We make industrial robots and sell them through welding integrators to metal fabricators.
They want a six-axis arc welding arm delivered complete with pedestal, wire feeder, spool and torch.

1. Volume: 3,000 a year.
2. Reach 1440 mm from the base's turning axis to the wrist centre. Seams lie 700 to 1300 mm above the floor, up to 900 mm out, with the tool axis upright.
3. Payload 12 kg, its centre of mass up to 60 mm ahead of the tool face and 60 mm off its axis.
4. Speed at least 200°/s on the three main axes, 400°/s on the next two and 600°/s on the last. The base turns at least 300°, the tool face 360°.
5. Return to a taught point within 0.1 mm; after unbolting and refitting, within 0.6 mm at the wire.
6. The torch cable, 28 mm thick, runs inside the arm from elbow to tool face, through at least 45 mm of clear bore.
7. Customers' tools need a 62 mm spigot, eight M4 on a 56 mm circle and a 4 mm pin.
8. Carry a 15 kg spool (272 x 100 mm) and a 6 kg feeder (four M6 from below, 158 x 64 mm). The wire is live back to its coil; the arm must stay earthed.
9. Bring air at 4.9 bar and at least 15 signal wires to the elbow.
10. Mean draw 1500 W, from a separate cabinet.
11. IP54, among spatter and grinding dust.
12. Existing floors have four M20 anchors on a 400 mm square. Floor area at most 550 mm square; total mass at most 300 kg, the bare robot 170 kg.
13. In a power cut no axis drops and no position is lost, nor during upkeep.
14. If control fails, the three main axes must be stopped mechanically.

We machine, paint and assemble in-house. Suppliers cover moulding, forging, extrusion, every common kind of casting, sheet metal, welding, springs, turned parts, gears, rubber, electronics and cable sets.

**Design reasoning**

**Reach, height and what the shoulder must hold**

I split the reach into a 155 mm shoulder offset, a 614 mm lower arm, and a forearm whose wrist lies 640 mm ahead of the elbow and 200 mm above it. Stretched out, that is 155 + 614 + √(640² + 200²) = 1439.5 mm. The 200 mm rise lets the torch cable pass over the elbow drive. With no rise, the cable would have to go through that drive's motor and reducer.

The wire tip is about 595 mm ahead of the wrist. Over a seam at 1300 mm, an upright tool therefore puts the wrist at 1895 mm. From a shoulder 450 mm above the floor that is a climb of 1445 mm, more than the 1285 mm the arm has. A 550 mm pedestal lifts the shoulder to 1000 mm, and the arm then reaches about 1075 mm out at that seam height.

The worst holding load is the arm stretched level. I estimate these masses and distances from the shoulder:

- lower arm: 20 kg at 0.3 m
- elbow: 20 kg at 0.75 m
- forearm: 11 kg at 1.1 m
- wrist: 3 kg at 1.3 m
- feeder, brackets and leads: 13 kg at 0.5 m
- payload: 12 kg at 1.44 m

Together they make 61 kg m, or 600 N m. The same sum about the elbow gives about 180 N m.

**Six drives**

For J1 to J3 I take cycloidal reducers, whose own main bearings carry the links. J2 is rated at 740 N m and peaks at 1960. The elbow's smaller unit, rated at 245 N m, would do for J3 but not for J2. A 7.2 N m motor through 129:1 gives 929 N m before losses. At 230°/s it turns at 4945 rpm, just under its 5000.

J1 needs a hollow centre for the harness. A curved cable slot for 340° of turn would leave 20° of metal to hold the reducer, so a fixed tube with a 40 mm bore goes up the middle. The motor stands beside it and drives through a 30:96 spur pair, 104:1 in all.

In the wrist, mass matters more. The payload's centre is 171 mm from the bend axis, so it asks 12 × 9.81 × 0.171 = 20 N m, and the wrist itself adds about 2. J4 is rated at 25 N m, J5 at 24 and J6 at 12, against 7 N m needed there. Motors inside the wrist would block the bore. The J5 and J6 motors therefore lie in the forearm, and belts run down its two cheeks. J5 ends in an 80:1 strain wave unit. J6 crosses the bend axis through bevel gears and ends in a spur gear on the hollow flange, 31:1 in all.

Play in the gears shows at the wire. J4's last pinion is split, and six springs press its halves apart. At 134 N each on a 24 mm radius, through 87:58 teeth, they hold 29 N m, above the rated torque. J6's two meshes in the wrist are set to 0.02 mm each at the tightest place. Together that is 2.6 minutes of arc, or 0.05 mm at a wire 68 mm off the axis.

**Iron below the shoulder, aluminium above**

Base and turret are sand-cast ductile iron, where stiffness counts and weight does little harm. Beyond the shoulder, iron castings would weigh 2.6 times as much as aluminium ones, and J2 has only 140 N m of rated torque to spare. Lower arm, elbow, forearm and wrist are therefore A356, heat treated to T6. Lower arm and elbow are sand cast round cores. Forearm, wrist body and wrist cap are gravity die cast, since 3,000 a year pays for the dies. Castings get draft, and stock wherever a seat is milled.

The lower arm stands on one side only. A fork would need a second bearing at each joint and would box in the motors. Fifteen M10 screws on a 120 mm circle join it to J2. At 40 kN each and a friction of 0.15 they hold 5.4 kN m, against the 1.96 kN m peak.

Covers and harness box are die-cast A380, with faces 3 mm thick. The spur gears outside the reducers are 42CrMo4 with induction-hardened teeth; the bevel pair is bought. Brackets are laser-cut S235.

The pedestal is sized by stiffness. At J2's peak the arm's inertia adds about 1.9 kN at shoulder height, so the floor sees 3.9 kN m. That puts only about 8 MPa in a 220 × 8 mm square column. Held stretched out, the arm puts 600 N m on the shoulder and, 155 mm further back, about 720 N m on the column. That tilts it by 0.05 mm at full reach; a 120 × 6 mm tube would give 0.4 mm.

**Stops, and getting back to the same place**

Padded stops catch the main axes two degrees beyond the controller's limits. Only J2's forward one stands 12 beyond, at 157°: its limit is 145°, since at 155° the forearm can dip J6's motor plug into the floor plate. If control fails that stop comes too late, so its lug has to move to catch J2 before 155°. For J1 a 25 mm pin hangs outside the drum, 161 mm from the axis. The peak of 1225 N m puts 7.6 kN on it and about 270 MPa in its flats, which quenched and tempered steel bears. In a crash at full speed the pin is meant to bend before the castings do, and one set screw releases it.

A round and a diamond pin, 322 mm apart, locate the foot. With H7 holes and g6 pins the worst play is 0.035 mm at each, or about 0.48 mm at the stretched-out wire. J1 and J3 to J6 have slots for a gauge key at their home positions, and J2 takes a gauge pin.

**Live wire, moving cables**

The feeder sits behind the elbow. On the floor it would have to push the wire at least a metre further. An acetal plate parts it from its rail, nylon bushes part the liner's coupling from the spool arm, and a GRP bush parts the torch from the shock sensor. The welding lead carries 350 A at 60 % duty, which heats it as a steady 270 A does. In its closed hose 70 mm² with ordinary insulation would bear about 139 A, so it has silicone for 180 °C, which bears about 300 A. How warm the hoses beside it get is to be tested.

The torch cable has 50 mm of bore through the guide tube, wrist and flange. The harness keeps 900 mm of free length in the base for J1, climbs outside the lower arm in conduit, and winds round the guide tube at J4. It carries 17 user wires and an air hose with a 5 mm bore. The motors' encoders keep count without a battery. Encoders backed by one cost less, but lose their position when they are unplugged.

**Order of building**

The J1 reducer is bolted under the turret, then both go onto the base. Lower arm and elbow follow, each with its reducer before its motor, then the roll shaft, the forearm and the J4 drive. The forearm arrives with its wrist built and its backlash set. The finished harness goes in before the covers close. On site the robot is lowered onto its anchored pedestal, and feeder, spool and torch come last.

**Check against the brief**

- Volume: the processes suit 3,000 a year.
- Reach: met, 1439.5 mm, which rounds to 1440. Seam heights: met, about 1075 mm out at the highest.
- Payload: met on rated torque at J1 to J3 and J6. Not shown at J4 and J5, which have only 2 to 3 N m left for the drag of seals and cables; that drag has to be measured before release.
- Speed: met at 260, 230, 260, 470, 470 and 700°/s. The base turns 340°, the tool face 420°.
- Return within 0.1 mm: missed where a point is approached from both sides. J1's spur pair has 0.18 mm of play on a 72 mm radius, which through 32.54:1 is 0.11 mm at full reach, and its reducer can add a minute of arc, or 0.42 mm. Points must therefore be approached from one side, as a robot's repeatability is rated; that return is to be tested. Refitting: met by the fits, 0.48 mm.
- Cable bore: met, 50 mm. Tool face: met, with the 62 mm spigot, eight M4 on 56 mm and the 4 mm pin.
- Spool and feeder: carried on their given interfaces, a hub for 272 × 100 mm and four M6 at 158 × 64 mm. Insulation: provided at feeder, liner coupling, torch and spool hub, to be tested. Earth: wired to the base and every motor, its continuity through the arm to be measured.
- Air and signals: 17 wires, met; the hose is to be tested at 4.9 bar.
- Mean draw of 1500 W: to be tested over a real welding cycle.
- IP54: seals and glands are in place, to be tested.
- Floor: met, a 480 mm plate on the given anchors. Mass: about 267 kg in all and 150 kg bare, both estimates to be weighed.
- Power cut: met. J2's brake holds 12 × 129 = 1548 N m, J3's 538, J4's 97, J5's 40 and J6's 15, all above the loads listed below; J1 bears no weight. Positions are kept, also while an encoder is unplugged. Other upkeep: missed where a motor or belt is taken off, which frees its axis. That axis has to be propped and set again with its gauge. J2 to J6 need locks that bear their load while a motor or belt is off: 600 N m on J2, 180 on J3, about 22 on J4 and J5 and 7 on J6. How they grip, and in which poses, has to be worked out.
- Stops: fitted on J1 to J3, but J2's forward one comes too late until its lug is moved. J3's upper one, at 82°, keeps the feeder off the gauge eye, but none keeps it off the turret when the lower arm leans far back, or the arm off pedestal and floor. Barred zones fail with the controller, so stops for these poses have to be worked out. At 230°/s the arm brings about 480 J to J2's 10 mm pad, or 48 kN even if it is crushed flat: pads and lugs have to be sized for that before a stop from full speed is tested. J4 to J6 have none.

Some weak spots stay open. The harness twists by 190° a metre each way in the base, and by up to 650° at J4, where 150° falls on 231 mm. It also bends tighter than is advised for endless flexing: 33 mm against 40 in the base, 51 against 99 at the elbow and 24 against 30 at J4. It needs wider loops there, or cables rated for such twist and bends. It is a wearing part. It also earths the motors, so a flex test must set when it is changed, before a core breaks. The user wires are unscreened, so signals have to be tried beside live motor wires. The teeth of the 42CrMo4 gears are hardened but not ground, so J6's play has to be measured at its loosest place too. The feeder's inlet ends 553 mm from the elbow, so from about 99° on J3 it can meet the turret's gauge eye, which reaches 131 mm from the shoulder. J3 is therefore limited to 80° and stopped at 82°; full reach needs only 73°. With the lower arm leaned far back the inlet meets the turret even below 80°, so the controller bars that zone. It also has to keep the arm off the pedestal and the floor, which no stop does. The heavy places of base, elbow and forearm need sectioning on the first castings.

The model that follows doesn't yet have the locks for J2 to J6, nor the changes to stops and harness, and they hold up its release. Even with them, an axis must be set again with its gauge after its motor or belt has been off: can you accept that?

design.py (build123d, millimetres) builds the pieces and their assembly, and ends with product, the parts list, where each made piece names the folder of its shop programs. Its other words: bodies: what moves as one, the first standing still; joins: how the copies of a body hold; joints: a tree, each at 0 in the pose drawn; couples: gears, screws, belts and cables; cables: drawn only; order: each copy with the way it comes from, and how far; show: about six seconds of the product at work; stands: false if it is held, hung or bolted down; mounted: what a wall, door or bench holds; yearly: how many are made in a year; spec: the ratings, loads, sizes and flows of such a product; drives: what moves each axis; tools: tool points with their payload; harnesses: wires and cables with their ends, holds and runs, cut to length; tolerances: datums, sizes and fits that matter, by piece. Part 1 of 6:

FILE: design.py
"""Six-axis arc welding robot, 1440 mm reach, hollow wrist, on its pedestal with wire feeder, spool and torch."""

import math
from bisect import bisect
from collections import namedtuple
from functools import cache
from itertools import accumulate, groupby

from build123d import *


# Each link is drawn in its own frame, as at the zero pose: x forward, y to the left, z up.
# A place on a face is (y, z) across X, (x, z) across Y and (x, y) across Z. A "way" is the side that a face looks to.
Facing = namedtuple("Facing", "name way floor top corners")
Pocket = namedtuple("Pocket", "name way floor top corners")
Bore = namedtuple("Bore", "name way floor top d at lead", defaults=((0, 0), 0))
Slot = namedtuple("Slot", "name way floor top d ends")
Spigot = namedtuple("Spigot", "name way floor top d outer")
Holes = namedtuple("Holes", "name way level points d depth kind", defaults=("through",))  # kind: through, tapped, tapped through, spotface, reamed, bored, blind
Teeth = namedtuple("Teeth", "module count start end shift backlash", defaults=(0, 0.06))  # backlash: in modules, on each gear
Pulley = namedtuple("Pulley", "pitch line deep root tip flank count width bore keyed", defaults=(False,))
Bearing = namedtuple("Bearing", "bore outside width")
Servo = namedtuple("Servo", "side pilot circle stator brake length shaft key")
Cycloid = namedtuple("Cycloid", "body flange spigot flange_t case_end carrier face way sun planet planets")


def circle_of(d, count, start=0, at=(0, 0), step=None):
    turns = [math.radians(start + k * (step or 360 / count)) for k in range(count)]
    return [(at[0] + d / 2 * math.cos(t), at[1] + d / 2 * math.sin(t)) for t in turns]


def grid_of(us, vs):
    return [(u, v) for u in us for v in vs]


def oblong(u0, u1, v0, v1, r=0):
    return [(u0, v0, r), (u1, v0, r), (u1, v1, r), (u0, v1, r)]


def beside(place, corners, r):
    """Corners given along the x and z of a place, as seen across Y."""
    return [(p.X, p.Z, r) for p in ((place * Pos(u, 0, w)).position for u, w, *_ in corners)]


# ---- Skeleton
PEDESTAL_H = 550
SHOULDER = (155, 450)
LOWER_ARM = 614
ELBOW = (0, LOWER_ARM)
ROLL = (0, 200)
WRIST = (640, 0)
FLANGE_X = 100
PASSAGE = 50
POSE = {"J1": -38, "J2": 45, "J3": 9, "J4": -32, "J5": -73, "J6": 0}
# The controller's limits. Padded stops catch J1, J2 and J3 two degrees beyond them, but J2 forward 12 degrees beyond; J4 to J6 have no hard stops.
# Within them the feeder's inlet meets the turret when the lower arm leans far back, and feeder, forearm and torch can reach the arm, the pedestal or the floor: the controller has to bar those zones.
LIMITS = {"J1": (-170, 170), "J2": (-90, 145), "J3": (-85, 80), "J4": (-150, 150), "J5": (-135, 90), "J6": (-210, 210)}

# ---- Shop sizes
DRAFT = 2
STOCK = 3
LEAD = 0.5
EDGE_BREAK = 0.3  # the chamfer that the programs give to open cut edges; it isn't drawn
SLIP = 0.04  # comes off a pilot's diameter
SNUG, EASY = 0.008, 0.01  # interference of a ball bearing's pressed ring, and clearance of a crossed roller bearing's clamped one
FINE, LAPPED = 0.0125, 0.008  # in modules: the flange's gear and the bevel pair are each set to 0.02 of backlash, together 2.6 minutes of arc at the flange
SHIM = 0.2  # as drawn; each shim is picked at assembly, from 0.1 to 0.3
O_CORD, O_GROOVE = 2, 1.6
KEY, KEY_L, PULLEY_KEY_L, KEY_SEAT, KEY_SEAT_W, KEY_WAY, KEY_WAY_W = 3, 10, 8, 1.8, 2.98, 1.4, 3  # DIN 6885 on a 10 mm shaft: seat P9, hub JS9
SET_SCREW_L, SET_FLAT = 4, 0.5
ZERO_KEY = 6  # at their home positions J1 and J3 to J6 have two slots in line, which take a gauge of key steel
EXPANDER_D, EXPANDER_L, EXPANDER_BITE = 7, 7.5, 0.03  # a ball swells these plugs in the holes by which a casting is screwed to the mill's fixture
PORT_DEPTH, PORT_PROUD = 6.6, 1
PAD, PAD_SEAT, OVERRUN = (36, 24, 10), 2.5, 2  # the stop pads of J2 and J3
PITCH = {3: 0.5, 4: 0.7, 5: 0.8, 6: 1, 8: 1.25, 10: 1.5, 16: 2}
CLEAR = {3: 3.4, 4: 4.5, 5: 5.5, 6: 6.6, 8: 9, 10: 11, 16: 18}
CAP_HEAD = {3: (5.5, 2.5), 4: (7, 3), 5: (8.5, 4), 6: (10, 5), 8: (13, 6), 10: (16, 8), 16: (24, 14)}  # ISO 4762: head, key

# ---- Pedestal
PLATE_T = 20
FLOOR_PLATE, ANCHOR_D, ANCHORS = 480, 22, grid_of((-200, 200), (-200, 200))
TOP_PLATE, TOP_CORNER = 350, 24
TOP_TAIL_X = -268  # the plate closes the connector box from below
COLUMN, COLUMN_WALL, COLUMN_R = 220, 8, 16
COLUMN_H = PEDESTAL_H - 2 * PLATE_T
GUSSET_T, FOOT_GUSSET, HEAD_GUSSET = 12, (120, 190), (56, 100)

# ---- Bought drive parts
BIG_SERVO = Servo(130, 110, 145, 88, 136, 180, 22, 6)
ELBOW_SERVO = Servo(110, 95, 130, 62, 102, 132, 19, 6)
SERVO_FLANGE_T, SERVO_PILOT_H, SERVO_SHAFT_L, SERVO_FINS_D = 12, 6, 25, 122
J2_RV = Cycloid(160, 189, 18, 22, 44, 138, 52, 28, Teeth(1.25, 15, 41, 53, 0.3), Teeth(1.25, 48, -12, -2, -0.3), 3)
J3_RV = Cycloid(113, 133, 16, 18, 36, 94, 44, 22, Teeth(0.8, 18, 41, 52, 0.25), Teeth(0.8, 48, 0, 9, -0.25), 2)
RV_PINS = 40
B6811, B6900, J4_BEARING, J6_BEARING = Bearing(55, 72, 9), Bearing(10, 22, 6), Bearing(100, 116, 8), Bearing(70, 86, 8)
TUBE_SEAL, ROLL_SEAL, TAIL_SEAL, FLANGE_SEAL, HUB_SEAL = Bearing(45, 55, 7), Bearing(100, 110, 7), Bearing(80, 100, 7), Bearing(70, 78, 5), Bearing(55, 63, 5)
CROSS_SEAL = Bearing(10, 17, 3)
# The shafts of the first four motors stand in the gears' grease: DIN 3760 seals in their pilots keep it from the brakes
SERVO_SEALS = {servo: Bearing(servo.shaft + 3, servo.shaft + 13, 7) for servo in (BIG_SERVO, ELBOW_SERVO)}
J1_FACE_RING, J2_FACE_RING, J3_FACE_RING = 76, 32, 24  # bores of the O-rings that keep grease from the carriers' bolt holes
CONDUIT_D, CONDUIT_Y, SPOUT_THREAD, SPOUT_WAY = 28, -158, 32, 26
CLAMP_H, CLAMP_SPAN, TRUNK_D = 40, 44, 20
LEAD_GLAND, LEAD_GLAND_SEAT, LEAD_GLAND_IN, LEAD_GLAND_H = 25, 36, 7, 26  # a split gland, whose thread lets the motors' plugs through

# ---- Base
FOOT, FOOT_T, DRUM_R, BASE_H, BASE_WALL = 300, 20, 148, 163, 8
BOX_X, BOX_H = -260, 140
BOX_PLAN = [(BOX_X - 6, -146, 26), (-186, -146, 22), (-150, -106, 20), (-60, -106, 14), (-60, 106, 14), (-150, 106, 20), (-186, 146, 22), (BOX_X - 6, 146, 26)]
FOOT_PLAN = [(-185, -126, 5), (-FOOT / 2, -126, 7), *oblong(-FOOT / 2, FOOT / 2, -FOOT / 2, FOOT / 2, 16), (-FOOT / 2, 126, 7), (-185, 126, 5)]
WINDOW = oblong(-92, 92, 26, 116, 12)
DECK_UNDER, DECK_Z, WELL_R = 102, 118, 135
FOOT_HOLES = Holes("foot holes", "+Z", FOOT_T - 2, grid_of((-130, 130), (-130, 130)), CLEAR[16], FOOT_T - 2)
# A round and a diamond pin in the pedestal put the robot back in its place, so that its taught seams hold
FOOT_PINS, FOOT_PIN_L = Holes("pin holes", "-Z", 0, [(95, 130), (-95, -130)], 12, FOOT_T + 0.5, "reamed"), 14
PLATE_HOLES = Holes("connector plate threads", "-X", BOX_X, grid_of((-102, 0, 102), (17, 125)), 5, 10, "tapped")
BASE_CLAMP_X, BASE_CLAMP_Z = -104, 56
BASE_JIG_HOLES = Holes("fixture holes", "+Z", DECK_Z, circle_of(220, 6, 30), EXPANDER_D, DECK_Z - DECK_UNDER)
WELL_DRAINS = [Holes("well drain", way, side * DRUM_R, [(0, DECK_Z + 1.5)], 8, DRUM_R - WELL_R + 8) for way, side in (("+Y", 1), ("-Y", -1))]
J1_OUTLET_ANGLE, J1_OUTLET_R, J1_OUTLET_Z, J1_WAYS_D = -54, 144.5, 110, 68  # old grease leaves through the carrier and the deck
J1_OUTLET_SEAT = Rot(0, 0, J1_OUTLET_ANGLE)
J1_OUTLET = [Holes("grease outlet M10x1", "+X", J1_OUTLET_R, [(0, J1_OUTLET_Z)], 10, 10, "tapped"), Holes("grease way", "+X", J1_OUTLET_R, [(0, J1_OUTLET_Z)], 9, J1_OUTLET_R - J1_WAYS_D / 2 + 1, "blind")]
EARTH_HOLES = Holes("earth threads", "-Z", BASE_CLAMP_Z, grid_of((BASE_CLAMP_X,), (-44, 44)), 5, 12, "tapped")
# The harness lies in one loose turn on a tray in the drum, which opens and closes as J1 swings
TRAY_T, TRAY_R, TRAY_EAR, TRAY_CIRCLE = 2, 130, 8, 298
TRAY_HOLES = Holes("tray threads", "-Z", 6, circle_of(TRAY_CIRCLE, 4, 45), 4, 8, "tapped")
BASE_CLAMP_HOLES = Holes("clamp threads", "-Z", BASE_CLAMP_Z, grid_of((BASE_CLAMP_X,), (-CLAMP_SPAN / 2, CLAMP_SPAN / 2)), 6, 12, "tapped")

# ---- J1: hollow cycloidal reducer with a spur stage
J1_CARRIER_D, J1_BODY_D, J1_FLANGE_D, J1_FLANGE_Z, TURRET_Z, J1_TOP = 150, 182, 222, 146, 168, 186
J1_REDUCTION = 32.54  # centre gear against the case, which carries the motor
J1_WHEEL_Z, J1_HUB_D, J1_BEARING_Z, J1_SEAL_Z, J1_PAD_Z = 196, 60, 216, 231, 240
J1_WHEEL, J1_PINION = Teeth(1.5, 96, 0, 14), Teeth(1.5, 30, 29, 45)
J1_MOTOR_ANGLE = 110
J1_MOTOR = circle_of(J1_WHEEL.module * (J1_WHEEL.count + J1_PINION.count), 1, J1_MOTOR_ANGLE)[0]
J1_CARRIER_HOLES = Holes("carrier bolt holes", "-Z", DECK_UNDER, circle_of(116, 10, 0, step=36), CLEAR[10], DECK_Z - DECK_UNDER)
J1_CASE_HOLES = Holes("J1 case threads", "-Z", TURRET_Z, circle_of(204, 12, 15), 8, 15, "tapped")
J1_WHEEL_HOLES = Holes("wheel bolt holes", "+Z", 8, circle_of(73, 6), CLEAR[5], 8)
TUBE_COLLAR, TUBE_PILOT, TUBE_PRESS, TUBE_BORE, TUBE_TOP = 52, 48, 0.06, 40, 276
# The stop pin hangs outside the drum and meets a rib on the connector box. It bears the drive's peak torque; in a crash at full speed it bends at its flats
# before the castings yield. It stays in sight, and drops out for renewal when its set screw is undone
STOP_D, STOP_IN, STOP_OUT, STOP_FLATS, STOP_NOTCH, J1_STOP_R, J1_STOP_Z, J1_PAD = 25, 36, 41, 15, 11, 161, 186, (20, 17, 4)
J1_STOP_RIB = [(-r, side * (r * math.tan(math.radians(180 - LIMITS["J1"][1] - OVERRUN)) - STOP_FLATS / 2 - J1_PAD[2]), 4) for r, side in ((186, -1), (WELL_R + 1, -1), (WELL_R + 1, 1), (186, 1))]
J1_STOP_LUG = oblong(128, J1_STOP_R + STOP_D, J1_STOP_Z - STOCK, J1_STOP_Z + STOP_IN + 10, 6)
J1_STOP_SEAT = Bore("stop pin seat", "-Z", J1_STOP_Z + STOP_IN, J1_STOP_Z, STOP_D, (J1_STOP_R, 0), LEAD)
J1_STOP_SCREW = Holes("set screw thread", "+X", J1_STOP_R + STOP_D, [(0, J1_STOP_Z + STOP_IN / 2)], 8, STOP_D - STOP_NOTCH, "tapped through")
J1_ZERO_ANGLE = -25

# ---- Turret
PLATFORM_R, HUB_R, HUB_FACE_Y, J2_MOTOR_Y, J2_SEAT_Y, SPOOL_PAD_Y = 152, 96, 19, 25, -28, 158
TOWER = [(196, 40, 146, -92, 100, 2.1, 0), (236, 39, 161, -88, 102, 2.3, 0), (285, 42, 184, -72, 76, 2.7, 0), (335, 47, 207, -46, 44, 3.2, 0),
         (385, 54, 230, -25, 22, 4, 0), (420, 60, 243, -24, 20, 4, 0), (455, 66, 244, -23, 19, 4, 0)]  # z, back, front, right, left, fullness, parting
TURRET_CLAMP = (-108, 212)
EYE_R, EYE_ANGLE = 108, -23
CLAMP_PAD_Y = CONDUIT_Y + CLAMP_H / 2
J1_MOTOR_HOLES = Holes("J1 motor threads", "+Z", J1_PAD_Z, circle_of(BIG_SERVO.circle, 4, 45, J1_MOTOR), 8, 15, "tapped")
J2_MOTOR_HOLES = Holes("J2 motor threads", "+Y", J2_MOTOR_Y, circle_of(BIG_SERVO.circle, 4, 45, SHOULDER), 8, 15, "tapped")
J2_CASE_HOLES = Holes("J2 case threads", "-Y", J2_SEAT_Y, circle_of(174, 16, 11.25, SHOULDER), 8, 15, "tapped")
TURRET_CLAMP_HOLES = Holes("clamp threads", "-Y", CLAMP_PAD_Y, circle_of(CLAMP_SPAN, 2, 90, TURRET_CLAMP), 6, 12, "tapped")
TAIL_HOLES = Holes("accessory threads", "-Y", CLAMP_PAD_Y, grid_of((-172, -88), (188,)), 6, 10, "tapped")
SPOOL_PAD_HOLES = Holes("spool bracket threads", "+Y", SPOOL_PAD_Y, grid_of((-66, 2), (198, 224)), 8, 17, "tapped")
RISER_HOLES = Holes("harness bracket threads", "+Z", J1_PAD_Z, grid_of((-14, 14), (-58,)), 6, 13, "tapped")
TURRET_JIG_HOLES = Holes("fixture holes", "-Z", TURRET_Z - STOCK, [(-165, 55), (-165, -95), (20, -122), (64, 106)], EXPANDER_D, 82)
TURRET_PLUGS_Z = (242.5, 241, 230, 230)
RISER_T, RISER_Z, RISER_OFF, BOOT_WALL, BOOT_PLUG = 5, 299, 10, 3, 32
RISER_Y = -CLAMP_H / 2 - RISER_OFF - RISER_T
# The harness branches in a closed box, whose lid is the bracket that carries it. The boot plugs its floor; conduit and motor leads leave by glands
HARNESS_BACK, HARNESS_FRONT, HARNESS_LOW, HARNESS_FLOOR, HARNESS_TOP = -122, 26, 272, RISER_Z + 14, 372
HARNESS_SEAM, HARNESS_SIDE, HARNESS_WALL, HARNESS_DRAFT, HARNESS_EAR, GLAND_Y, GLAND_SUNK = RISER_Y + RISER_T, 24, 4.5, 1.5, 8, -6, 1.5
HARNESS_BOX = [(HARNESS_FRONT, HARNESS_FLOOR, 7), (HARNESS_FRONT, HARNESS_TOP, 10), (HARNESS_BACK, HARNESS_TOP, 8), (HARNESS_BACK, HARNESS_LOW, 8), (-84, HARNESS_LOW, 12), (-44, HARNESS_FLOOR, 12)]
HARNESS_BOX_HOLES = Holes("lid threads", "-Y", HARNESS_SEAM, [(-102, HARNESS_TOP + 6), (-46, HARNESS_TOP + 6), (HARNESS_FRONT + 6, 340), (-54, 294), (-102, HARNESS_LOW - 6)], 4, HARNESS_EAR, "tapped through")
BOX_GLANDS = [Holes("gland thread M32x1.5", "-X", HARNESS_BACK + GLAND_SUNK, [(GLAND_Y, 301)], SPOUT_THREAD, HARNESS_WALL, "tapped through"),
              Holes("gland thread M25x1.5", "-X", HARNESS_BACK + GLAND_SUNK, [(GLAND_Y, 346)], LEAD_GLAND, HARNESS_WALL, "tapped through"),
              Holes("gland thread M25x1.5", "+Z", HARNESS_TOP - GLAND_SUNK, [(-6, GLAND_Y)], LEAD_GLAND, HARNESS_WALL, "tapped through")]

# ---- Lower arm
ARM_FACE, ARM_PARTING, ARM_WALL, SKIRT_Y, SKIRT_R = -70, -84, 7, -31, 104
ARM = [(z, back, front, out, -63, (4.5, 3.6), ARM_PARTING) for z, back, front, out in [
    (-110, -110, 110, -122), (45, -109, 96, -125), (100, -106, 58, -129), (160, -102, 22, -133), (220, -98, 6, -135), (300, -96, 2, -135),
    (400, -94, 4, -135), (470, -88, 16, -134), (540, -78, 45, -131), (585, -69, 63, -129), (LOWER_ARM + 66, -66, 66, -128)]]
ARM_NECK, ARM_ROOM_EDGE = (176, -100, 12, -134), 5  # the room begins past the shoulder's scoop, whose solid flanks carry the side load of J1
ARM_INNER_WALL = (16, 16, 16, 16, 12, ARM_WALL)  # thicker round the core holes and under the tapped holes
ARM_ROOM = [(z, back + ARM_WALL, front - ARM_WALL - lean, out + ARM_WALL, ARM_FACE - inner, (5, 3.6), -92)
            for (z, back, front, out, *_), lean, inner in zip([ARM_NECK, *ARM[4:9]], (0, 0, 0, 0, 1, 2), ARM_INNER_WALL)]
CORE_HOLES, CORE_HOLE_D = [(-44, 236), (-44, 416)], 54
ARM_BAND, ARM_CLAMP = oblong(-100, 8, 250, 314, 8), (-46, 296)
J2_FACE_Y, J3_SEAT_Y = J2_SEAT_Y - J2_RV.face, -38
J3_FACE_Y = J3_SEAT_Y - J3_RV.face
J2_CARRIER_HOLES = Holes("J2 carrier bolt holes", "-Y", J2_FACE_Y - 15, circle_of(120, 15, 6), CLEAR[10], 15)
J3_CARRIER_HOLES = Holes("J3 carrier bolt holes", "-Y", J3_FACE_Y - 13, circle_of(74, 9, 10, ELBOW), CLEAR[8], 13)
ARM_DOWELS = [Holes("dowel hole", "+Y", y, [(x, z)], 6, deep, "reamed") for y, x, z, deep in ((J2_FACE_Y, 36, 0, 28), (J3_FACE_Y, 19, LOWER_ARM, 24))]
ARM_JACKS = [Holes("jacking thread", "+Y", hole.level, [(-x, z) for x, z in hole.points], 6, hole.depth, "tapped through") for hole in ARM_DOWELS]
ARM_DRAINS = Holes("drains", "-Y", -136, [p for at in CORE_HOLES for p in circle_of(30, 2, 0, at)], CLEAR[6], 10)
ARM_CLAMP_HOLES = Holes("clamp threads", "-Y", CLAMP_PAD_Y, circle_of(CLAMP_SPAN, 2, 0, ARM_CLAMP), 6, 12, "tapped")
USER_HOLES = Holes("accessory threads", "+Y", ARM_FACE, [*grid_of((-88, -4), (260, 304)), *grid_of((-73, -19), (272, 292)), (-73, 311), (-19, 200)], 6, 9, "tapped")
SKIRT_HOLES = Holes("gauge threads", "+Y", SKIRT_Y, circle_of(200, 2, 18, step=104), 3, 6, "tapped")
BAND_HOLES = Holes("accessory threads", "+X", 8, grid_of((-96, -120), (282,)), 5, 7, "tapped")
J2_DOG, J2_DOG_W, J2_DOG_END, J2_STOP_R, J2_STOP_Y = Rot(0, EYE_ANGLE, 0), 32, 142, 119, -49.5
ZERO_BLOCK_SEAT, ZERO_BLOCK_T = J2_DOG * Pos(0, SKIRT_Y, EYE_R) * Rot(-90, 0, 0), 8  # at J2's home position a gauge pin goes through the turret's eye into this block
ZERO_PIN_HOLE = Holes("gauge hole", "+Z", ZERO_BLOCK_T, [(0, 0)], 6, ZERO_BLOCK_T, "reamed")
ZERO_BLOCK_HOLES = Holes("screw holes", "+Z", ZERO_BLOCK_T, [(0, -10), (0, -21)], CLEAR[4], ZERO_BLOCK_T)
ZERO_BLOCK_THREADS = Holes("zero block threads", "+Y", SKIRT_Y, [circle_of(2 * (EYE_R - v), 1, 90 - EYE_ANGLE)[0] for _, v in ZERO_BLOCK_HOLES.points], 4, 9, "tapped")
J2_FLANKS = [J2_DOG * Pos(side * J2_DOG_W / 2, J2_STOP_Y, J2_STOP_R) * Rot(0, 90 * side, 0) for side in (-1, 1)]
J2_PADS = [flank * Rot(0, 0, 90) for flank in J2_FLANKS]
J2_LUGS = [Pos(SHOULDER[0], 0, SHOULDER[1]) * Rot(0, turn, 0) * flank for turn, flank in zip((LIMITS["J2"][0] - OVERRUN, 157), J2_FLANKS)]  # where the pads meet the turret
PAD_HOLE = Holes("pad thread", "+Z", 0, [(0, 0)], 5, 11, "tapped")
J3_NOSE_DROP, J3_STOP_R, J3_LUG_TURN = 20, 92, 142
# The nose stands where the pad on the elbow's lug meets it at J3's upper stop
J3_NOSE = beside(Pos(0, 0, LOWER_ARM) * Rot(0, J3_LUG_TURN - LIMITS["J3"][1] - OVERRUN, 0),
                 [(-8, -56), (-50, -J3_NOSE_DROP), (-J3_STOP_R - 16, -J3_NOSE_DROP), (-J3_STOP_R - 14, -J3_NOSE_DROP - 18)], 4)

# ---- Elbow housing
BARREL_R, BARREL_BACK, BARREL_FRONT = 68, 96, 245
J3_MOTOR_Y, WEB_RIGHT, FEEDER_PAD_Z, LEVEL_PAD_Z, J4_ZERO_R = 3, -66, 78, 272, 69
WEB = [(0, 0, 78), (52, -52, 28), (228, 132, 14), (228, 170, 14), (122, 170, 14), (86, 105, -22), (-46, 71, 12)]  # circles: x, z, radius
WEB_ROOM = [(78, 38, 10), (112, -12, 10), (226, 121, 8), (214, 133, 8), (160, 133, 8), (160, 170, 8), (116, 170, 8), (116, 72, 12), (78, 70, 8)]
WEB_RECESS = [(122, 74, 8), (152, 52, 8), (212, 122, 8), (122, 122, 8)]
BULGE = [(0, 200, 66), (-86, 200, 63), (-158, 194, 30), (-164, 163, 24)]  # circles: y, z, radius
BULGE_FRONT, BULGE_RIM = 216, 10
WEB_BOSS, WEB_BOSS_Y, WEB_CAP_D, WEB_CAP_BORE = (108, 32), 12, 70, 52
SPOUT, SPOUT_ANGLE = (114, 127), 55
J3_MOTOR_HOLES = Holes("J3 motor threads", "+Y", J3_MOTOR_Y, circle_of(ELBOW_SERVO.circle, 4, 45), 8, 15, "tapped")
J3_CASE_HOLES = Holes("J3 case threads", "-Y", J3_SEAT_Y, circle_of(123, 16, 11.25), 5, 14, "tapped")
FEEDER_PAD_HOLES = Holes("feeder bracket threads", "+Z", FEEDER_PAD_Z, grid_of((-38, 44), (-50, -24)), 6, 14, "tapped")
ELBOW_COVER_HOLES = Holes("cover threads", "-X", BARREL_BACK, [*circle_of(129, 3, -70, ROLL, 70), (-84, 259), (-172, 215), (-166, 144), (-84, 141.5)], 4, 8, "tapped")
SEAL_RING_HOLES = Holes("seal ring threads", "+X", BARREL_FRONT, circle_of(126, 6, 0, ROLL), 4, 10, "tapped")
WEB_CAP_HOLES = Holes("web cap threads", "+Y", WEB_BOSS_Y, circle_of(61, 4, 55, WEB_BOSS), 4, 8, "tapped")
WEB_HOLE = Holes("accessory thread", "+Y", J3_MOTOR_Y, [(57, 54)], 6, PORT_DEPTH, "tapped")
# One pad meets the lower arm's front, the other the nose on its back
J3_LUG, J3_LUG_Y = [(51, 56, 3), (138, 18, 6), (145, 37, 10), (79, 78, 5)], -109
J3_FLANKS = [Pos(115, ARM_PARTING, 33) * Rot(0, -154, 0), Rot(0, J3_LUG_TURN, 0) * Pos(-J3_STOP_R, -88, PAD[2] - J3_NOSE_DROP) * Rot(0, 180, 0)]
J3_PADS = [J3_FLANKS[0], J3_FLANKS[1] * Rot(0, 0, 90)]
J3_LEAD_AT, WEB_BACK = (-36, 110), 108
SERVICE_X, USER_OUTLET, AIR_OUTLET = 201, (-156, 165), (-154, 197)
COVER_WALL, ELBOW_COVER_X, MOTOR_HOOD_X = 3, 86, 52

# ---- J4
# The pinion is split: springs turn its loose half against the other flanks of the wheel, so up to 29 N m, more than its rated torque, the forearm has no play
J4_WHEEL, J4_PINION, J4_SCISSOR, J4_REDUCTION = Teeth(1.25, 87, 0, 16), Teeth(1.25, 58, 6, 16), Teeth(1.25, 58, 0.05, 5.95), 50
J4_DRIVE = (-J4_WHEEL.module * (J4_WHEEL.count + J4_PINION.count) / 2, ROLL[1])
J4_TAKE_UP = math.degrees(2 * J4_PINION.backlash / J4_PINION.count)  # how far each half turns to its flank
SCISSOR_HUB, SPRING_R, SPRINGS, SETTING_R = 36, 24, 6, 29
SPRING_D, SPRING_WIRE, SPRING_COILS, SPRING_FREE, SPRING_FITTED = 7, 1.4, 5, 16, 13
J4_MOTOR_X, J4_SEAT_X, J4_GEAR_X, J4_PILOT = 156, 166, 182, 76
J4_BEARING_X, J4_SHOULDERS, ROLL_END_X, ROLL_BORE, SLEEVE_END_X, SLEEVE_PILOT, ROLL_GRIP = 235, (104, 112), 246, 75, 266, 98, 30
J4_CASE_HOLES = Holes("J4 reducer bolt holes", "+X", J4_SEAT_X + 36, circle_of(88, 4, 90, J4_DRIVE, 60), CLEAR[5], 36)
OUTPUT_BOLTS, OUTPUT_HUB_D = circle_of(27, 8, 22.5), 18  # of both strain wave reducers
ROLL_CIRCLE = 89
ROLL_HOLES = Holes("roll shaft threads", "-X", SLEEVE_END_X, circle_of(ROLL_CIRCLE, 12, 15), 4, 12, "tapped")
ROLL_DOWEL = Holes("dowel hole", "-X", SLEEVE_END_X, circle_of(ROLL_CIRCLE, 1), 4, 8, "reamed")
GUIDE_D, GUIDE_END, GUIDE_HOLE = 54, 426, 58
GUIDE_BOSS_X, GUIDE_BUSH_L, GUIDE_GROOVE, GUIDE_CORD = (412, 440), 8, 3, 2.4

# ---- Forearm
FOREARM_BACK, CHEEK_L, CHEEK_R, SEAM_L, SEAM_R, COVER_L, COVER_R, RIM = 260, 54, -61, 70, -74, 83.5, -90.5, 9
CHEEK = [(640, 0, 51), (385, -428, 500), (288, 38, 26), (304, -5, 42), (490, -440, -400)]  # circles at the seams: x, z, radius
FORK = [(428, CHEEK_R + STOCK, 46), (760, CHEEK_R + STOCK, 8), (760, CHEEK_L - STOCK, 8), (535, CHEEK_L - STOCK, 150), (428, 30, 36)]
COVER_SCREWS = [(350, 66), (436, 65), (508, 60), (580, 54), (676, 29), (668, -37), (570, -40), (505, -36), (432, -38), (342, -41), (266, 18)]  # each moves to the middle of the rim
TOP_HOLES = Holes("accessory threads", "+Z", 66, grid_of((462,), (-63, 49)), 5, 9, "tapped")

# ---- Wrist drives
HTD_5M, GT_3 = (5, 0.57, 2.16, 1.56, 0.48, 7), (3, 0.38, 1.17, 0.88, 0.25, 9)  # the belts' grooves: pitch, pitch line, depth, root and tip radius, flank angle
J5_PULLEY, J6_SMALL, J6_LARGE = Pulley(*HTD_5M, 20, 12, 8), Pulley(*GT_3, 20, 8.5, 8), Pulley(*GT_3, 74, 8.5, B6900.bore, True)
J5_BELT_L, J6_BELT_L, DRIVE_Z = 550, 594, 14
MOTOR_PLATE_T, J5_PLATE_Y, J6_PLATE_Y = 3, 62, -70
PULLEY_OFF, J6_SMALL_OFF, J6_LARGE_OFF = 5, 6.5, 7.5  # from the motor plates' seats
PLATE_SLOTS, HEAD_BOLTS = grid_of((-9, 9), (-38, 38)), grid_of((-10, 10), (-24, 24))
J5_REDUCTION, J5_OUTPUT_Y, J5_SEAT_Y, J5_BODY_D, J5_OUTPUT_D = 80, 40, 60, 70, 49
J5_CASE_HOLES = Holes("J5 reducer threads", "+Y", J5_SEAT_Y, circle_of(76, 12, 15, WRIST), 3, J5_SEAT_Y - CHEEK_L, "tapped through")
J5_GREASE = circle_of(42, 2, 90)
J6_WHEEL, J6_PINION, J6_BEARING_X = Teeth(0.8, 95, 66, 75, -0.3, FINE), Teeth(0.8, 17, 64, 75, 0.3, FINE), 76
LAYSHAFT = (-J6_WHEEL.module * (J6_WHEEL.count + J6_PINION.count) / 2, 0)
LAY_BEARINGS_X = (22, 56)
BEVEL_MODULE, BEVEL_PINION, BEVEL_WHEEL, BEVEL_FACE = 1.25, 16, 24, 6
BEVEL_HUB, BEVEL_SCREW_X = 17, 15.5

# ---- Wrist
LUG_R, LUG_GAP, LUG_L, LUG_RIGHT, HEAD_BACK, HEAD_FRONT, CAP_FRONT = 42, 26, CHEEK_L - 1, CHEEK_R + 1, 54, 82, 94
HEAD, HEAD_PAD = oblong(-60, 53, -58, 58, 30), [(-40, 46, 4), (33, 46, 4), (24, 62, 4), (-31, 62, 4)]
COLLAR_R, COLLAR_W = 47, 4
GEAR_BORE, CAP_PILOT, CAP_FLOAT, TRUNNION_L, TRUNNION_JOURNAL, TRUNNION_END = 40, 94, 0.3, 14, 10.5, 17
# The sealing cap is pressed from the gears' side up to its flange, so the grease's pressure holds it on its shoulder
SEALING_CAP_D, SEALING_CAP_PRESS, SEALING_CAP_Y, SEALING_CAP_IN, SEALING_CAP_FLANGE = 37.5, 0.06, -30, 3, 1
J5_OUTPUT_HOLES = Holes("J5 output bolt holes", "+Y", J5_OUTPUT_Y, OUTPUT_BOLTS, CLEAR[4], 9)
J5_DOWEL = Holes("dowel hole", "+Y", J5_OUTPUT_Y, [(20, 0)], 4, 6, "reamed")
TRUNNION_HOLES = Holes("trunnion threads", "-Y", LUG_RIGHT, circle_of(46, 4, 45), 3, 7, "tapped")
CAP_HOLES = Holes("cap threads", "+X", HEAD_FRONT, grid_of((-44, 37), (-43, 43)), 5, 11, "tapped")
# The cap swings about its dowel, on a loose pilot. An eccentric pin in its slot moves the flange's gear 0.14 to or from the pinion, until the backlash is right at
# the tightest place; then the screws are tightened and the pin's retaining compound sets
CAP_DOWEL_AT, ECCENTRIC_AT, ECCENTRIC_D, ECCENTRIC_THROW, ECCENTRIC_H = (-22, 50), (22, -50), 6, 0.3, 11
CAP_PINS = Holes("pin holes", "+X", HEAD_FRONT, [CAP_DOWEL_AT, ECCENTRIC_AT], 4, 8, "reamed")
ECCENTRIC_TURN = math.degrees(math.atan2(ECCENTRIC_AT[1], ECCENTRIC_AT[0]))
TOOL_SPIGOT = 62
TOOL_HOLES = Holes("tool threads", "+Z", FLANGE_X, circle_of(56, 8, 22.5), 4, 8, "tapped")
TOOL_PIN = Holes("tool pin hole", "+Z", FLANGE_X, circle_of(56, 1), 4, 6, "reamed")

# ---- Connector plate
CONNECTOR_T, MAIN_SOCKET, USER_SOCKET, AIR_INLET = 5, (0, 54), (74, 52), (74, 92)
MAIN_SCREWS, MAIN_WINDOW, PLATE_EARTH = grid_of((-51.5, 51.5), (-16, 16)), (82, 35), (46, 100)  # size 16B bulkhead housing: 103 x 32

# ---- Welding package
ADAPTER_T, TORCH_D, SENSOR_END, NECK_START, NECK_BEND, NECK_R, NECK_TURN = 16, 76, 245, 455, 30, 80, 38
SENSOR_HOLES = Holes("shock sensor threads", "+Z", ADAPTER_T, circle_of(67, 4, 45), 4, 12, "tapped")
FEEDER_X, FEEDER_Y, FEEDER_Z = (-286, -78), (-62, 54), (143, 302)
FEED_ROLLS = grid_of((-226, -162), (ROLL[1] - 2, ROLL[1] + 34))
FEEDER_WINDOW = [(-258, 182, 3), (-218, 182, 3), (-208, 196, 10), (-186, 196, 10), (-176, 182, 3), (-132, 182, 3), (-132, 248, 3), (-258, 248, 3)]
BRACKET_T, RAIL_T, RAIL_Y, RAIL_Z, INSULATOR_T = 8, 5, 52, 116, 10
RAIL_BOLTS, FEEDER_BOLTS = grid_of((-144, -92), (57,)), grid_of((-262, -104), (-42, 22))
FEEDER_LATCH, RAIL_TIE = (-197, 174), (-115, 87)
SUPPLY_D, SUPPLY_CLAMP, SUPPLY_TAB_Y = 22, (-364, 86), -22
SUPPLY_CLAMP_HOLES = Holes("clamp threads", "-Y", SUPPLY_TAB_Y, circle_of(CLAMP_SPAN, 2, 0, SUPPLY_CLAMP), 6, RAIL_T, "tapped through")
SPOOL_AT, SPOOL_D, SPOOL_W, SPOOL_COVER_D = (-28, 349), 272, 100, 312
SPOOL_BOLTS, LINER_AT, SPOOL_ARM_Z, SHELF_ANGLE = circle_of(60, 3, 90), (6, 44), 604, 70
WIRE_D, COIL_D = 1.2, 236
# The wire is live back to its coil: two shoulder bushes part the liner's coupling from the earthed spool arm
LINER_BUSH_D, LINER_BUSH_FLANGE, LINER_BUSH_T, COUPLING_STEM, COUPLING_H = 22, 32, 3, 20, 75


# ======== Features. Those with a mode work on the part that is being built.
WAYS = {"+X": Vector(1, 0, 0), "-X": Vector(-1, 0, 0), "+Y": Vector(0, 1, 0), "-Y": Vector(0, -1, 0), "+Z": Vector(0, 0, 1), "-Z": Vector(0, 0, -1)}
CUT, KEEP = Mode.SUBTRACT, Mode.INTERSECT
UPRIGHT = Plane(origin=(0, 0, 0), x_dir=(0, 0, 1), z_dir=(0, 1, 0))


def point(way, level, at=(0, 0)):
    return Vector(*{"X": (level, at[0], at[1]), "Y": (at[0], level, at[1]), "Z": (at[0], at[1], level)}[way[-1]])


def across(axis, level):
    return Plane({"X": Plane.YZ, "Y": Plane.XZ, "Z": Plane.XY}[axis[-1]].location).offset(-level if axis[-1] == "Y" else level)


def seat(way, level, at=(0, 0), turn=0):
    """The place of a round piece whose +z looks that way."""
    return Plane(point(way, level, at), WAYS["+Y" if way[-1] == "X" else "+X"], WAYS[way]).location * Rot(0, 0, turn)


def circles(corners):
    """The circles that round the corners (u, v, radius) of an anticlockwise polygon; a hollow corner's radius is negative."""
    out = []
    for a, b, c in zip([corners[-1], *corners], corners, [*corners[1:], corners[0]]):
        come, go = (Vector(*b[:2]) - Vector(*a[:2])).normalized(), (Vector(*c[:2]) - Vector(*b[:2])).normalized()
        r = math.copysign(b[2] if len(b) > 2 else 0, come.cross(go).Z)
        middle = Vector(*b[:2]) + Vector(-come.Y - go.Y, come.X + go.X) * (r / (1 + come.dot(go)))
        out.append((middle.X, middle.Y, r))
    return out


def tangents(wheels):
    """The straight runs of a string laid anticlockwise round circles (u, v, radius): start, end and heading of each."""
    runs = []
    for (u, v, r), (p, q, s) in zip(wheels, [*wheels[1:], wheels[0]]):
        t = math.atan2(q - v, p - u) - math.asin((s - r) / math.hypot(p - u, q - v))
        runs.append((Vector(u + r * math.sin(t), v - r * math.cos(t)), Vector(p + s * math.sin(t), q - s * math.cos(t)), Vector(math.cos(t), math.sin(t))))
    return runs


def grown(wheels, by):
    return [(u, v, r + by) for u, v, r in wheels]


def wrap(wheels):
    """The face inside that string."""
    runs, edges = tangents(wheels), []
    for (a, b, heading), (c, *_) in zip(runs, [*runs[1:], runs[0]]):
        edges += [Edge.make_line(a, b)] + ([Edge.make_tangent_arc(b, heading, c)] if (c - b).length > 1e-6 else [])
    return Face(Wire(edges))


def shape(corners):
    return wrap(circles(corners))


def prism(axis, face, start, end, mode=Mode.ADD):
    extrude(across(axis, start) * face, amount=end - start, dir=WAYS["+" + axis[-1]], mode=mode)


def rods(axis, points, d, start, end, mode=Mode.ADD):
    with BuildSketch() as discs:
        with Locations(*points):
            Circle(d / 2)
    prism(axis, discs.sketch, start, end, mode)


def disc(d, start, end, mode=Mode.ADD):
    rods("Z", [(0, 0)], d, start, end, mode)


def nut(flats, start, end, mode=Mode.ADD, sides=6):
    prism("Z", shape(circle_of(flats / math.cos(math.pi / sides), sides, 0 if sides == 6 else 180 / sides)), start, end, mode)


def turned(profile, place=Location(), mode=Mode.ADD):
    """Revolves corners (diameter, z, and a radius if rounded) about the z axis of a place."""
    revolve(place * (Plane.XZ * shape([(d / 2, *rest) for d, *rest in profile])), Axis.Z.located(place), mode=mode)


def slab(axis, wheels, parting, ends, edges=(0, 0), mode=Mode.ADD, draft=DRAFT):
    """An outline drawn from its parting to one or two ends, with draft and rounded edges."""
    with BuildPart() as block:
        for end in ends:
            loft([across(axis, parting) * wrap(wheels), across(axis, end) * wrap(grown(wheels, -abs(end - parting) * math.tan(math.radians(draft))))], ruled=True)
        for end, r in zip(ends, edges):
            if r:
                fillet([e for e in block.edges() if all(abs((e @ t).dot(WAYS["+" + axis]) - end) < 1e-4 for t in (0, 0.5, 1))], r)
    add(block.part, mode=mode)


def boss(way, level, at, d, height, edge=0, mode=Mode.ADD):
    turned([(0, 0), (d, 0), (d - 2 * height * math.tan(math.radians(DRAFT)), height, edge), (0, height)], seat(way, level, at), mode)


def pitch_of(holes):
    return {"grease": 1, "gland": 1.5}.get(holes.name.split()[0]) or PITCH[holes.d]


def core_of(holes):
    """The drill that goes before the tap or reamer."""
    return holes.d - 0.2 if holes.kind == "reamed" else math.ceil(10 * (holes.d - pitch_of(holes)) - 0.1) / 10


def drill_point(d):
    """Carbide drills have a 140 degree point; those over 25 mm are flat."""
    return d / 2 * math.tan(math.radians(20)) * (d <= 25)


def drilled_depth(holes):
    return holes.depth + {"tapped": 2 * pitch_of(holes) if holes.kind == "tapped" else 0, "reamed": 1}.get(holes.kind, 0)


def swept_by(cut):
    """The solids that one machining feature takes away."""
    with BuildPart() as tool:
        if isinstance(cut, (Facing, Pocket)):
            prism(cut.way, shape(cut.corners), cut.floor, cut.top)
        elif isinstance(cut, Slot):
            prism(cut.way, wrap([(*at, cut.d / 2) for at in cut.ends]), cut.floor, cut.top)
        elif isinstance(cut, Bore):
            deep = abs(cut.top - cut.floor)
            mouth = [(cut.d, deep - cut.lead), (cut.d + 2 * cut.lead, deep)] if cut.lead else [(cut.d, deep)]
            turned([(0, 0), (cut.d, 0), *mouth, (0, deep)], seat(cut.way, cut.floor, cut.at))
        elif isinstance(cut, Spigot):
            high = abs(cut.top - cut.floor)
            turned([(cut.d, 0), (cut.outer, 0), (cut.outer, high), (cut.d - 2 * LEAD, high), (cut.d, high - LEAD)], seat(cut.way, cut.floor))
        elif cut.kind in ("tapped", "reamed"):
            core, deep = core_of(cut), drilled_depth(cut)
            turned([(0, -deep - drill_point(core)), (core, -deep), (core, -cut.depth), (cut.d, -cut.depth), (cut.d, 0), (0, 0)])
        elif cut.kind == "blind":
            turned([(0, -cut.depth - cut.d / 2 / math.tan(math.radians(59))), (cut.d, -cut.depth), (cut.d, 0), (0, 0)])  # a twist drill's point
        else:
            disc(cut.d, -cut.depth, 0)
    return [place * tool.part for place in places(cut)] if isinstance(cut, Holes) else [tool.part]


def machine(*cuts, place=Location()):
    """Takes the machined faces, seats and holes out of the part, one side at a time."""
    for _, side in groupby(cuts, lambda cut: cut.way):
        add([place * tool for cut in side for tool in swept_by(cut)], mode=CUT)


def places(holes, lift=0):
    """The places of the screws in a set of holes, their heads lifted by what they clamp."""
    return [seat(holes.way, holes.level, at) * Pos(0, 0, lift) for at in holes.points]


def involute(teeth, steps=2):
    """Radius and half angle of a 20 degree involute tooth, from root to tip."""
    module, count, _, _, shift, backlash = teeth
    pitch, lean = module * count / 2, math.radians(20)
    base, root, tip = pitch * math.cos(lean), pitch + module * (shift - 1.25), pitch + module * (shift + 1)
    at_base = (math.pi / 2 + 2 * shift * math.tan(lean) - backlash) / count + math.tan(lean) - lean
    radii = [max(base, root) + (tip - max(base, root)) * k / steps for k in range(steps + 1)]
    return [(root, at_base)] * (root < base) + [(r, at_base - math.tan(math.acos(base / r)) + math.acos(base / r)) for r in radii]


def cut_teeth(teeth):
    """Cuts spur teeth into the blank, one tooth on +x."""
    side, edges = involute(teeth), []
    polar = lambda r, t: Vector(r * math.cos(t), r * math.sin(t))
    for k in range(teeth.count):
        t, step = k * math.tau / teeth.count, math.tau / teeth.count
        up, down = [polar(r, t - a) for r, a in side], [polar(r, t + a) for r, a in side]
        edges += [Edge.make_line(*p[:2]) for p in (up, down) if len(p) > 3] + [Edge.make_three_point_arc(*p[-3:]) for p in (up, down)]
        edges += [Edge.make_line(up[-1], polar(side[-1][0] + 0.3, t)), Edge.make_line(polar(side[-1][0] + 0.3, t), down[-1]), Edge.make_line(down[0], polar(side[0][0], t + step - side[0][1]))]
    prism("Z", Face(Wire.make_circle(side[-1][0] + 1), [Wire(edges)]), teeth.start, teeth.end, CUT)


def tip_d(teeth):
    return teeth.module * (teeth.count + 2 + 2 * teeth.shift)


def root_d(teeth):
    return tip_d(teeth) - 4.5 * teeth.module


# ======== Sculpted bodies, lofted through rows
def section(x, y0, y1, z0, z1, n, mid, slope, side):
    """The outline across X at x: y0 to y1 wide at height mid, z0 to z1 high. n: 2 an ellipse, 3 full, 6 nearly square; (above, below) if they differ. Both halves lean in from mid by slope, the draft."""
    y, half, edges = (y0 + y1) / 2, (y1 - y0) / 2, []
    for high, power in zip((z1 - mid, z0 - mid), n if isinstance(n, tuple) else (n, n)):
        if abs(high) < 1e-6:
            edges.append(Edge.make_line((x, y1, mid), (x, y0, mid)))
            continue
        lean = min(slope * abs(high), 0.6 * half)
        turns = [k * math.pi / 400 for k in range(401)]
        rise = [abs(math.sin(t)) ** (2 / power) if 0 < k < 400 else 0 for k, t in enumerate(turns)]
        fine = [Vector(x, y + (half - lean * r) * math.copysign(abs(math.cos(t)) ** (2 / power), math.cos(t)), mid + high * r) for t, r in zip(turns, rise)]
        run = [0, *accumulate((b - a).length for a, b in zip(fine, fine[1:]))]
        spots = [(bisect(run, s := run[-1] * k / 12) - 1, s) for k in range(1, 12)]
        points = [fine[0], *(fine[i] + (fine[i + 1] - fine[i]) * ((s - run[i]) / (run[i + 1] - run[i])) for i, s in spots), fine[-1]]
        ways = [Vector(0, -lean, way * high).normalized() * (run[-1] / 12) for way in (1, -1)]
        edges.append(Edge.make_spline(points, ways, parameters=list(range(13)), scale=False))
    return Wire([edges[side < 0], Edge.make_line((x, y0, mid), (x, y1, mid))] if side else edges)


def rounded(s, depth, how):
    """Rows that close the end s over depth: a "dome", a barrel about "y" or "z" (which narrows at its tip, for draft), or "flat" with an edge of that radius."""
    x, y0, y1, z0, z1, n, mid = s
    y, out = (y0 + y1) / 2, []
    for f in (0.12, 0.2, 0.3, 0.4, 0.5, 0.6, 0.7, 0.8, 0.87, 0.93, 0.97, 0.99, 1):
        fy, fz = {"dome": (f, f), "y": (1, f), "z": (f, 1 - (1 - f) ** 4 * 1.3), "flat": (1, 1)}[how]
        edge = abs(depth) * (1 - f) * (how == "flat")
        out.append((x + depth * (1 - math.sqrt(1 - f * f)), y + (y0 - y) * fy + edge, y + (y1 - y) * fy - edge, mid + (z0 - mid) * fz + edge, mid + (z1 - mid) * fz - edge, n, mid))
    return out


def even(rows):
    """Rows at even steps, on curves that pass through the given ones and never overshoot them: a loft through uneven sections bulges."""
    flat = [(*r[:5], *(r[5] if isinstance(r[5], tuple) else (r[5], r[5])), r[6]) for r in rows]
    steps = [math.hypot(b[0] - a[0], max(abs(v - u) for u, v in zip(a[1:5], b[1:5]))) for a, b in zip(flat, flat[1:])]
    rates = [[(v - u) / h for u, v in zip(a, b)] for a, b, h in zip(flat, flat[1:], steps)]
    slopes = [rates[0], *([2 * p * q / (p + q) if p * q > 0 else 0 for p, q in zip(a, b)] for a, b in zip(rates, rates[1:])), rates[-1]]
    out, count = [], min(max(round(sum(steps) / 15), 20), 40)
    for i in range(count):
        s, k = i * sum(steps) / (count - 1), 0
        while k < len(steps) - 1 and s > steps[k]:
            s, k = s - steps[k], k + 1
        t, h = s / steps[k], steps[k]
        r = [(1 + 2 * t) * (1 - t) ** 2 * a + t * (1 - t) ** 2 * h * p + t * t * (3 - 2 * t) * b + t * t * (t - 1) * h * q for a, b, p, q in zip(flat[k], flat[k + 1], slopes[k], slopes[k + 1])]
        out.append((*r[:5], (r[5], r[6]), r[7]))
    return out


def body(rows, start=None, end=None, at=UPRIGHT):
    """A smooth solid through rows (x, y0, y1, z0, z1, n, mid), drafted from mid. start, end: (depth, how) closes that end."""
    if start:
        rows = rounded(rows[0], *start) + rows[1:]
    if end:
        rows = rows[:-1] + rounded(rows[-1], -end[0], end[1])[::-1]
    rows = even(rows)
    near = [(rows[max(k - 1, 0)], rows[min(k + 1, len(rows) - 1)]) for k in range(len(rows))]
    steep = [min(math.hypot(1, max(abs(b[1] - a[1]), abs(b[2] - a[2])) / (b[0] - a[0])), 4) for a, b in near]
    return Solid.make_loft([at * section(*r, math.tan(math.radians(DRAFT)) * s, 0) for r, s in zip(rows, steep)])


# ======== Castings: each is its skin, less its cores, less its machining
def grease_ports(way, level, points, depth):
    return Holes("grease ports M10x1", way, level, points, 10, depth, "tapped through")


def wrist_port(way, level, at):  # its plug seats in the run-out of the thread, so it can't be screwed on into the gears
    return Holes("grease port M6", way, level, [at], 6, PORT_DEPTH, "tapped")

def grease_way(port, depth):
    return port._replace(name="grease way", d=4, depth=depth, kind="through")


def zero_slot(way, floor, top, *ends):
    return Slot("zero slot", way, floor, top, ZERO_KEY, ends)


def pad_seat(way, floor, top, flank, ends):
    return Pocket("pad seat", way, floor, top, beside(flank, oblong(*ends, 0, 14), 5.5))


def ring_recess(way, face, ring_bore, at=(0, 0)):
    return Bore("O-ring recess", way, face - O_GROOVE, face, ring_bore + 2 * O_CORD, at)


J1_OUTLET_RIB = [(*circle_of(d, 1, J1_OUTLET_ANGLE)[0], 11) for d in (120, 2 * J1_OUTLET_R)]


@cache
def base_skin():
    with BuildPart() as skin:
        boss("+Z", -STOCK, (0, 0), 2 * DRUM_R, BASE_H + STOCK, 3)
        slab("Z", circles(BOX_PLAN), -STOCK, [BOX_H], [8])
        fillet(skin.edges(Select.NEW), 8)
        slab("Z", circles(FOOT_PLAN), -STOCK, [FOOT_T], [3])
        slab("Z", circles(J1_STOP_RIB), BOX_H - 1, [BASE_H - 0.5], [1])
        with BuildPart(mode=CUT):  # the reducer's well, round its seat
            turned([(0, DECK_Z + STOCK), (J1_CARRIER_D - 6, DECK_Z + STOCK), (J1_CARRIER_D - 5, DECK_Z + 7), (J1_CARRIER_D + 16, DECK_Z + 7), (J1_CARRIER_D + 18, DECK_Z - 3, 3),
                    (2 * WELL_R - 4, DECK_Z - 3, 4), (2 * WELL_R, BASE_H + 1), (0, BASE_H + 1)])
            slab("Z", J1_OUTLET_RIB, DECK_Z - 4, [J1_OUTLET_Z + 10], [3], CUT)
    return skin.part


@cache
def base_core():
    with BuildPart() as core:
        boss("+Z", -STOCK, (0, 0), 2 * (DRUM_R - BASE_WALL), DECK_UNDER + 2 + STOCK, 6)
        with BuildPart():
            slab("Z", grown(circles(BOX_PLAN), -BASE_WALL), -STOCK, [BOX_H - BASE_WALL])
            split(bisect_by=across("X", BOX_X + BASE_WALL))
            boss("-Z", BOX_H, (0, 0), 2 * DRUM_R - 6, BOX_H - DECK_UNDER - 2, 3, CUT)
        boss("-Z", DECK_UNDER + 3, (0, 0), 140, 3 + STOCK, 0, CUT)
        slab("Z", circles(oblong(BASE_CLAMP_X - 11, BASE_CLAMP_X + 11, -52, 52, 9)), DECK_UNDER + 3, [BASE_CLAMP_Z - STOCK], [2], CUT)
        slab("Z", J1_OUTLET_RIB, DECK_UNDER + 3, [J1_OUTLET_Z - 10], [3], CUT)
        slab("Z", grown(circles(J1_STOP_RIB), 16), BOX_H, [BOX_H - 2 * BASE_WALL], [4], CUT)  # backs the stop rib
        for at in PLATE_HOLES.points:
            boss("+X", BOX_X, at, 16, 17, 3, CUT)
        boss("+Z", DECK_UNDER - 6, (0, 0), TUBE_PILOT - 6, 45)
        prism("X", shape(WINDOW), BOX_X - 30, BOX_X + 12)
    return core.part


BASE_CUTS = [
    Facing("foot", "-Z", 0, -STOCK, oblong(-270, 155, -155, 155)),
    Bore("deck underside", "-Z", DECK_UNDER, DECK_UNDER - STOCK, 144),
    Pocket("clamp pad", "-Z", BASE_CLAMP_Z, BASE_CLAMP_Z - STOCK, oblong(BASE_CLAMP_X - 13, BASE_CLAMP_X + 13, -54, 54, 11)),
    Bore("cable tube seat", "-Z", DECK_Z + STOCK + 1, DECK_UNDER, TUBE_PILOT, lead=LEAD),
    J1_CARRIER_HOLES, FOOT_HOLES._replace(way="-Z", level=0, depth=FOOT_T), FOOT_PINS, BASE_CLAMP_HOLES, EARTH_HOLES,
    Holes("tray seats", "-Z", 0, TRAY_HOLES.points, 32, TRAY_HOLES.level, "spotface"), TRAY_HOLES,
    Bore("seat rim", "+Z", DECK_Z + 4, DECK_Z + 7, J1_CARRIER_D + 24),
    Bore("carrier seat", "+Z", DECK_Z, DECK_Z + 4, J1_CARRIER_D, lead=LEAD), ring_recess("+Z", DECK_Z, J1_FACE_RING),
    Holes("grease way", "+Z", DECK_Z, circle_of(J1_WAYS_D, 1, J1_OUTLET_ANGLE), 6, DECK_Z - J1_OUTLET_Z - 1),
    zero_slot("+Z", BASE_H - 4, BASE_H, *(circle_of(2 * r, 1, J1_ZERO_ANGLE)[0] for r in (WELL_R - 2, DRUM_R))),
    Holes("foot spot faces", "+Z", FOOT_T, FOOT_HOLES.points, 32, 2, "spotface"),
    Facing("connector face", "-X", BOX_X, BOX_X - 8, oblong(-150, 150, -5, BOX_H + 5)), PLATE_HOLES]


def make_base():
    with BuildPart() as base:
        add(base_skin())
        add(base_core(), mode=CUT)
        machine(BASE_JIG_HOLES, *BASE_CUTS, *WELL_DRAINS)
        machine(*J1_OUTLET, place=J1_OUTLET_SEAT)
    return base.part


MOTOR_PAD = circles(oblong(-108, 44, 178, J1_PAD_Z + 5.5, 14))
TURRET_TAIL = circles(oblong(-196, -60, 172, J1_PAD_Z + 5, 26))


@cache
def turret_skin():
    with BuildPart() as skin:
        turned([(0, TURRET_Z - STOCK), (2 * PLATFORM_R, TURRET_Z - STOCK), (2 * PLATFORM_R, 229, 26), (0, 238)])
        with BuildPart():
            slab("Y", MOTOR_PAD, 0, [SPOOL_PAD_Y + STOCK, -64], [5, 8], draft=1.2)
            slab("Y", TURRET_TAIL, 0, [96, CLAMP_PAD_Y - STOCK], [20, 4])
        fillet(skin.edges(Select.NEW), 5)
        add(body(TOWER))
        boss("+Y", 0, SHOULDER, 2 * HUB_R, HUB_FACE_Y + 2, 9)
        slab("Y", circles(oblong(*(at + side * (BIG_SERVO.side / 2 + 1.5) for at in SHOULDER for side in (-1, 1)), 18)), 0, [J2_MOTOR_Y + STOCK])  # motor pad
        boss("-Y", 0, SHOULDER, 2 * HUB_R, STOCK - J2_SEAT_Y)
        slab("Y", circles(oblong(86, 138, 505, 564, 7)), 0, [9, -9], [2, 2])  # eye for the zeroing gauge
        for lug, length in zip(J2_LUGS, (40, 76)):  # their draft takes the faces back to the pads
            slab("Y", circles(beside(lug, oblong(-13, 13, PAD[2] - 1.7, PAD[2] + length), 4.5)), 0, [8, ARM_FACE + 3], [3, 1.5])
        slab("Y", circles(J1_STOP_LUG), 0, [STOP_D + 1, -STOP_D - 1], [4, 4])
    return skin.part


@cache
def turret_core():
    with BuildPart() as core:
        turned([(232, TURRET_Z - STOCK), (286, TURRET_Z - STOCK), (286, 220, 17), (184, 223, 5), (184, 198, 5), (232, 190, 4)])
        slab("Y", circles(oblong(-187, -120, 181, J1_PAD_Z - 4, 17)), 0, [86, -120], [12, 6])
        with BuildPart():
            add(body([(z, back + 10, front - 11, right + 12, left - 12, n, mid) for z, back, front, right, left, n, mid in TOWER[:4]]))
            disc(196, 190, 227, CUT)
            disc(260, 190, 204, CUT)
        rods("Z", [J1_MOTOR], 76, 160, 240, CUT)
        rods("Z", J1_MOTOR_HOLES.points, 24, 214, 240, CUT)
        prism("Z", shape(oblong(-84, 20, 132, 160, 5)), 184, 240, CUT)
        prism("Z", shape(oblong(84, PLATFORM_R, -22, 22, 8)), 160, 204, CUT)  # these two tie the stop pin's lug to the reducer's seat and the tower
        prism("Z", shape(oblong(134, J1_STOP_R, -32, 32, 8)), 160, J1_STOP_SEAT.floor + 12, CUT)
        turned([(0, TURRET_Z - STOCK), (J1_BODY_D - 6, TURRET_Z - STOCK), (J1_BODY_D - 7, J1_TOP - 2), (158, J1_TOP - 2), (156, 214, 3), (96, 214), (94, 211), (0, 211)])
        boss("+Z", 190, J1_MOTOR, 58, 80)
        boss("+Z", 205, (0, 0), 44, 65)
    return core.part


def hub_hollow(at, steps, pilot, left):
    """The drafted hollow of a reducer hub: steps (diameter, y) from the right, and the motor's opening from the left."""
    lean = 2 * math.tan(math.radians(DRAFT))
    right = [p for (d, y), (_, then) in zip(steps, [*steps[1:], (0, 0)]) for p in ((d, y), (d - lean * (then - y), then))]
    turned([(0, steps[0][1]), *right, (right[-1][0] + lean * left, left), (0, left)], seat("+Y", 0, at), CUT)


@cache
def turret_pattern():
    with BuildPart() as pattern:
        add(turret_skin())
        hub_hollow(SHOULDER, [(J2_RV.body - 5, J2_SEAT_Y - 4), (BIG_SERVO.pilot - 7, J2_SEAT_Y + J2_RV.spigot - 2)], BIG_SERVO.pilot, J2_MOTOR_Y + 4)
    return pattern.part


J1_GREASE = grease_ports("+Z", J1_PAD_Z, grid_of((-53, -36), (-47,)), 27)
J2_GREASE = grease_ports("+Y", HUB_FACE_Y, circle_of(149, 2, 90, SHOULDER), 29)
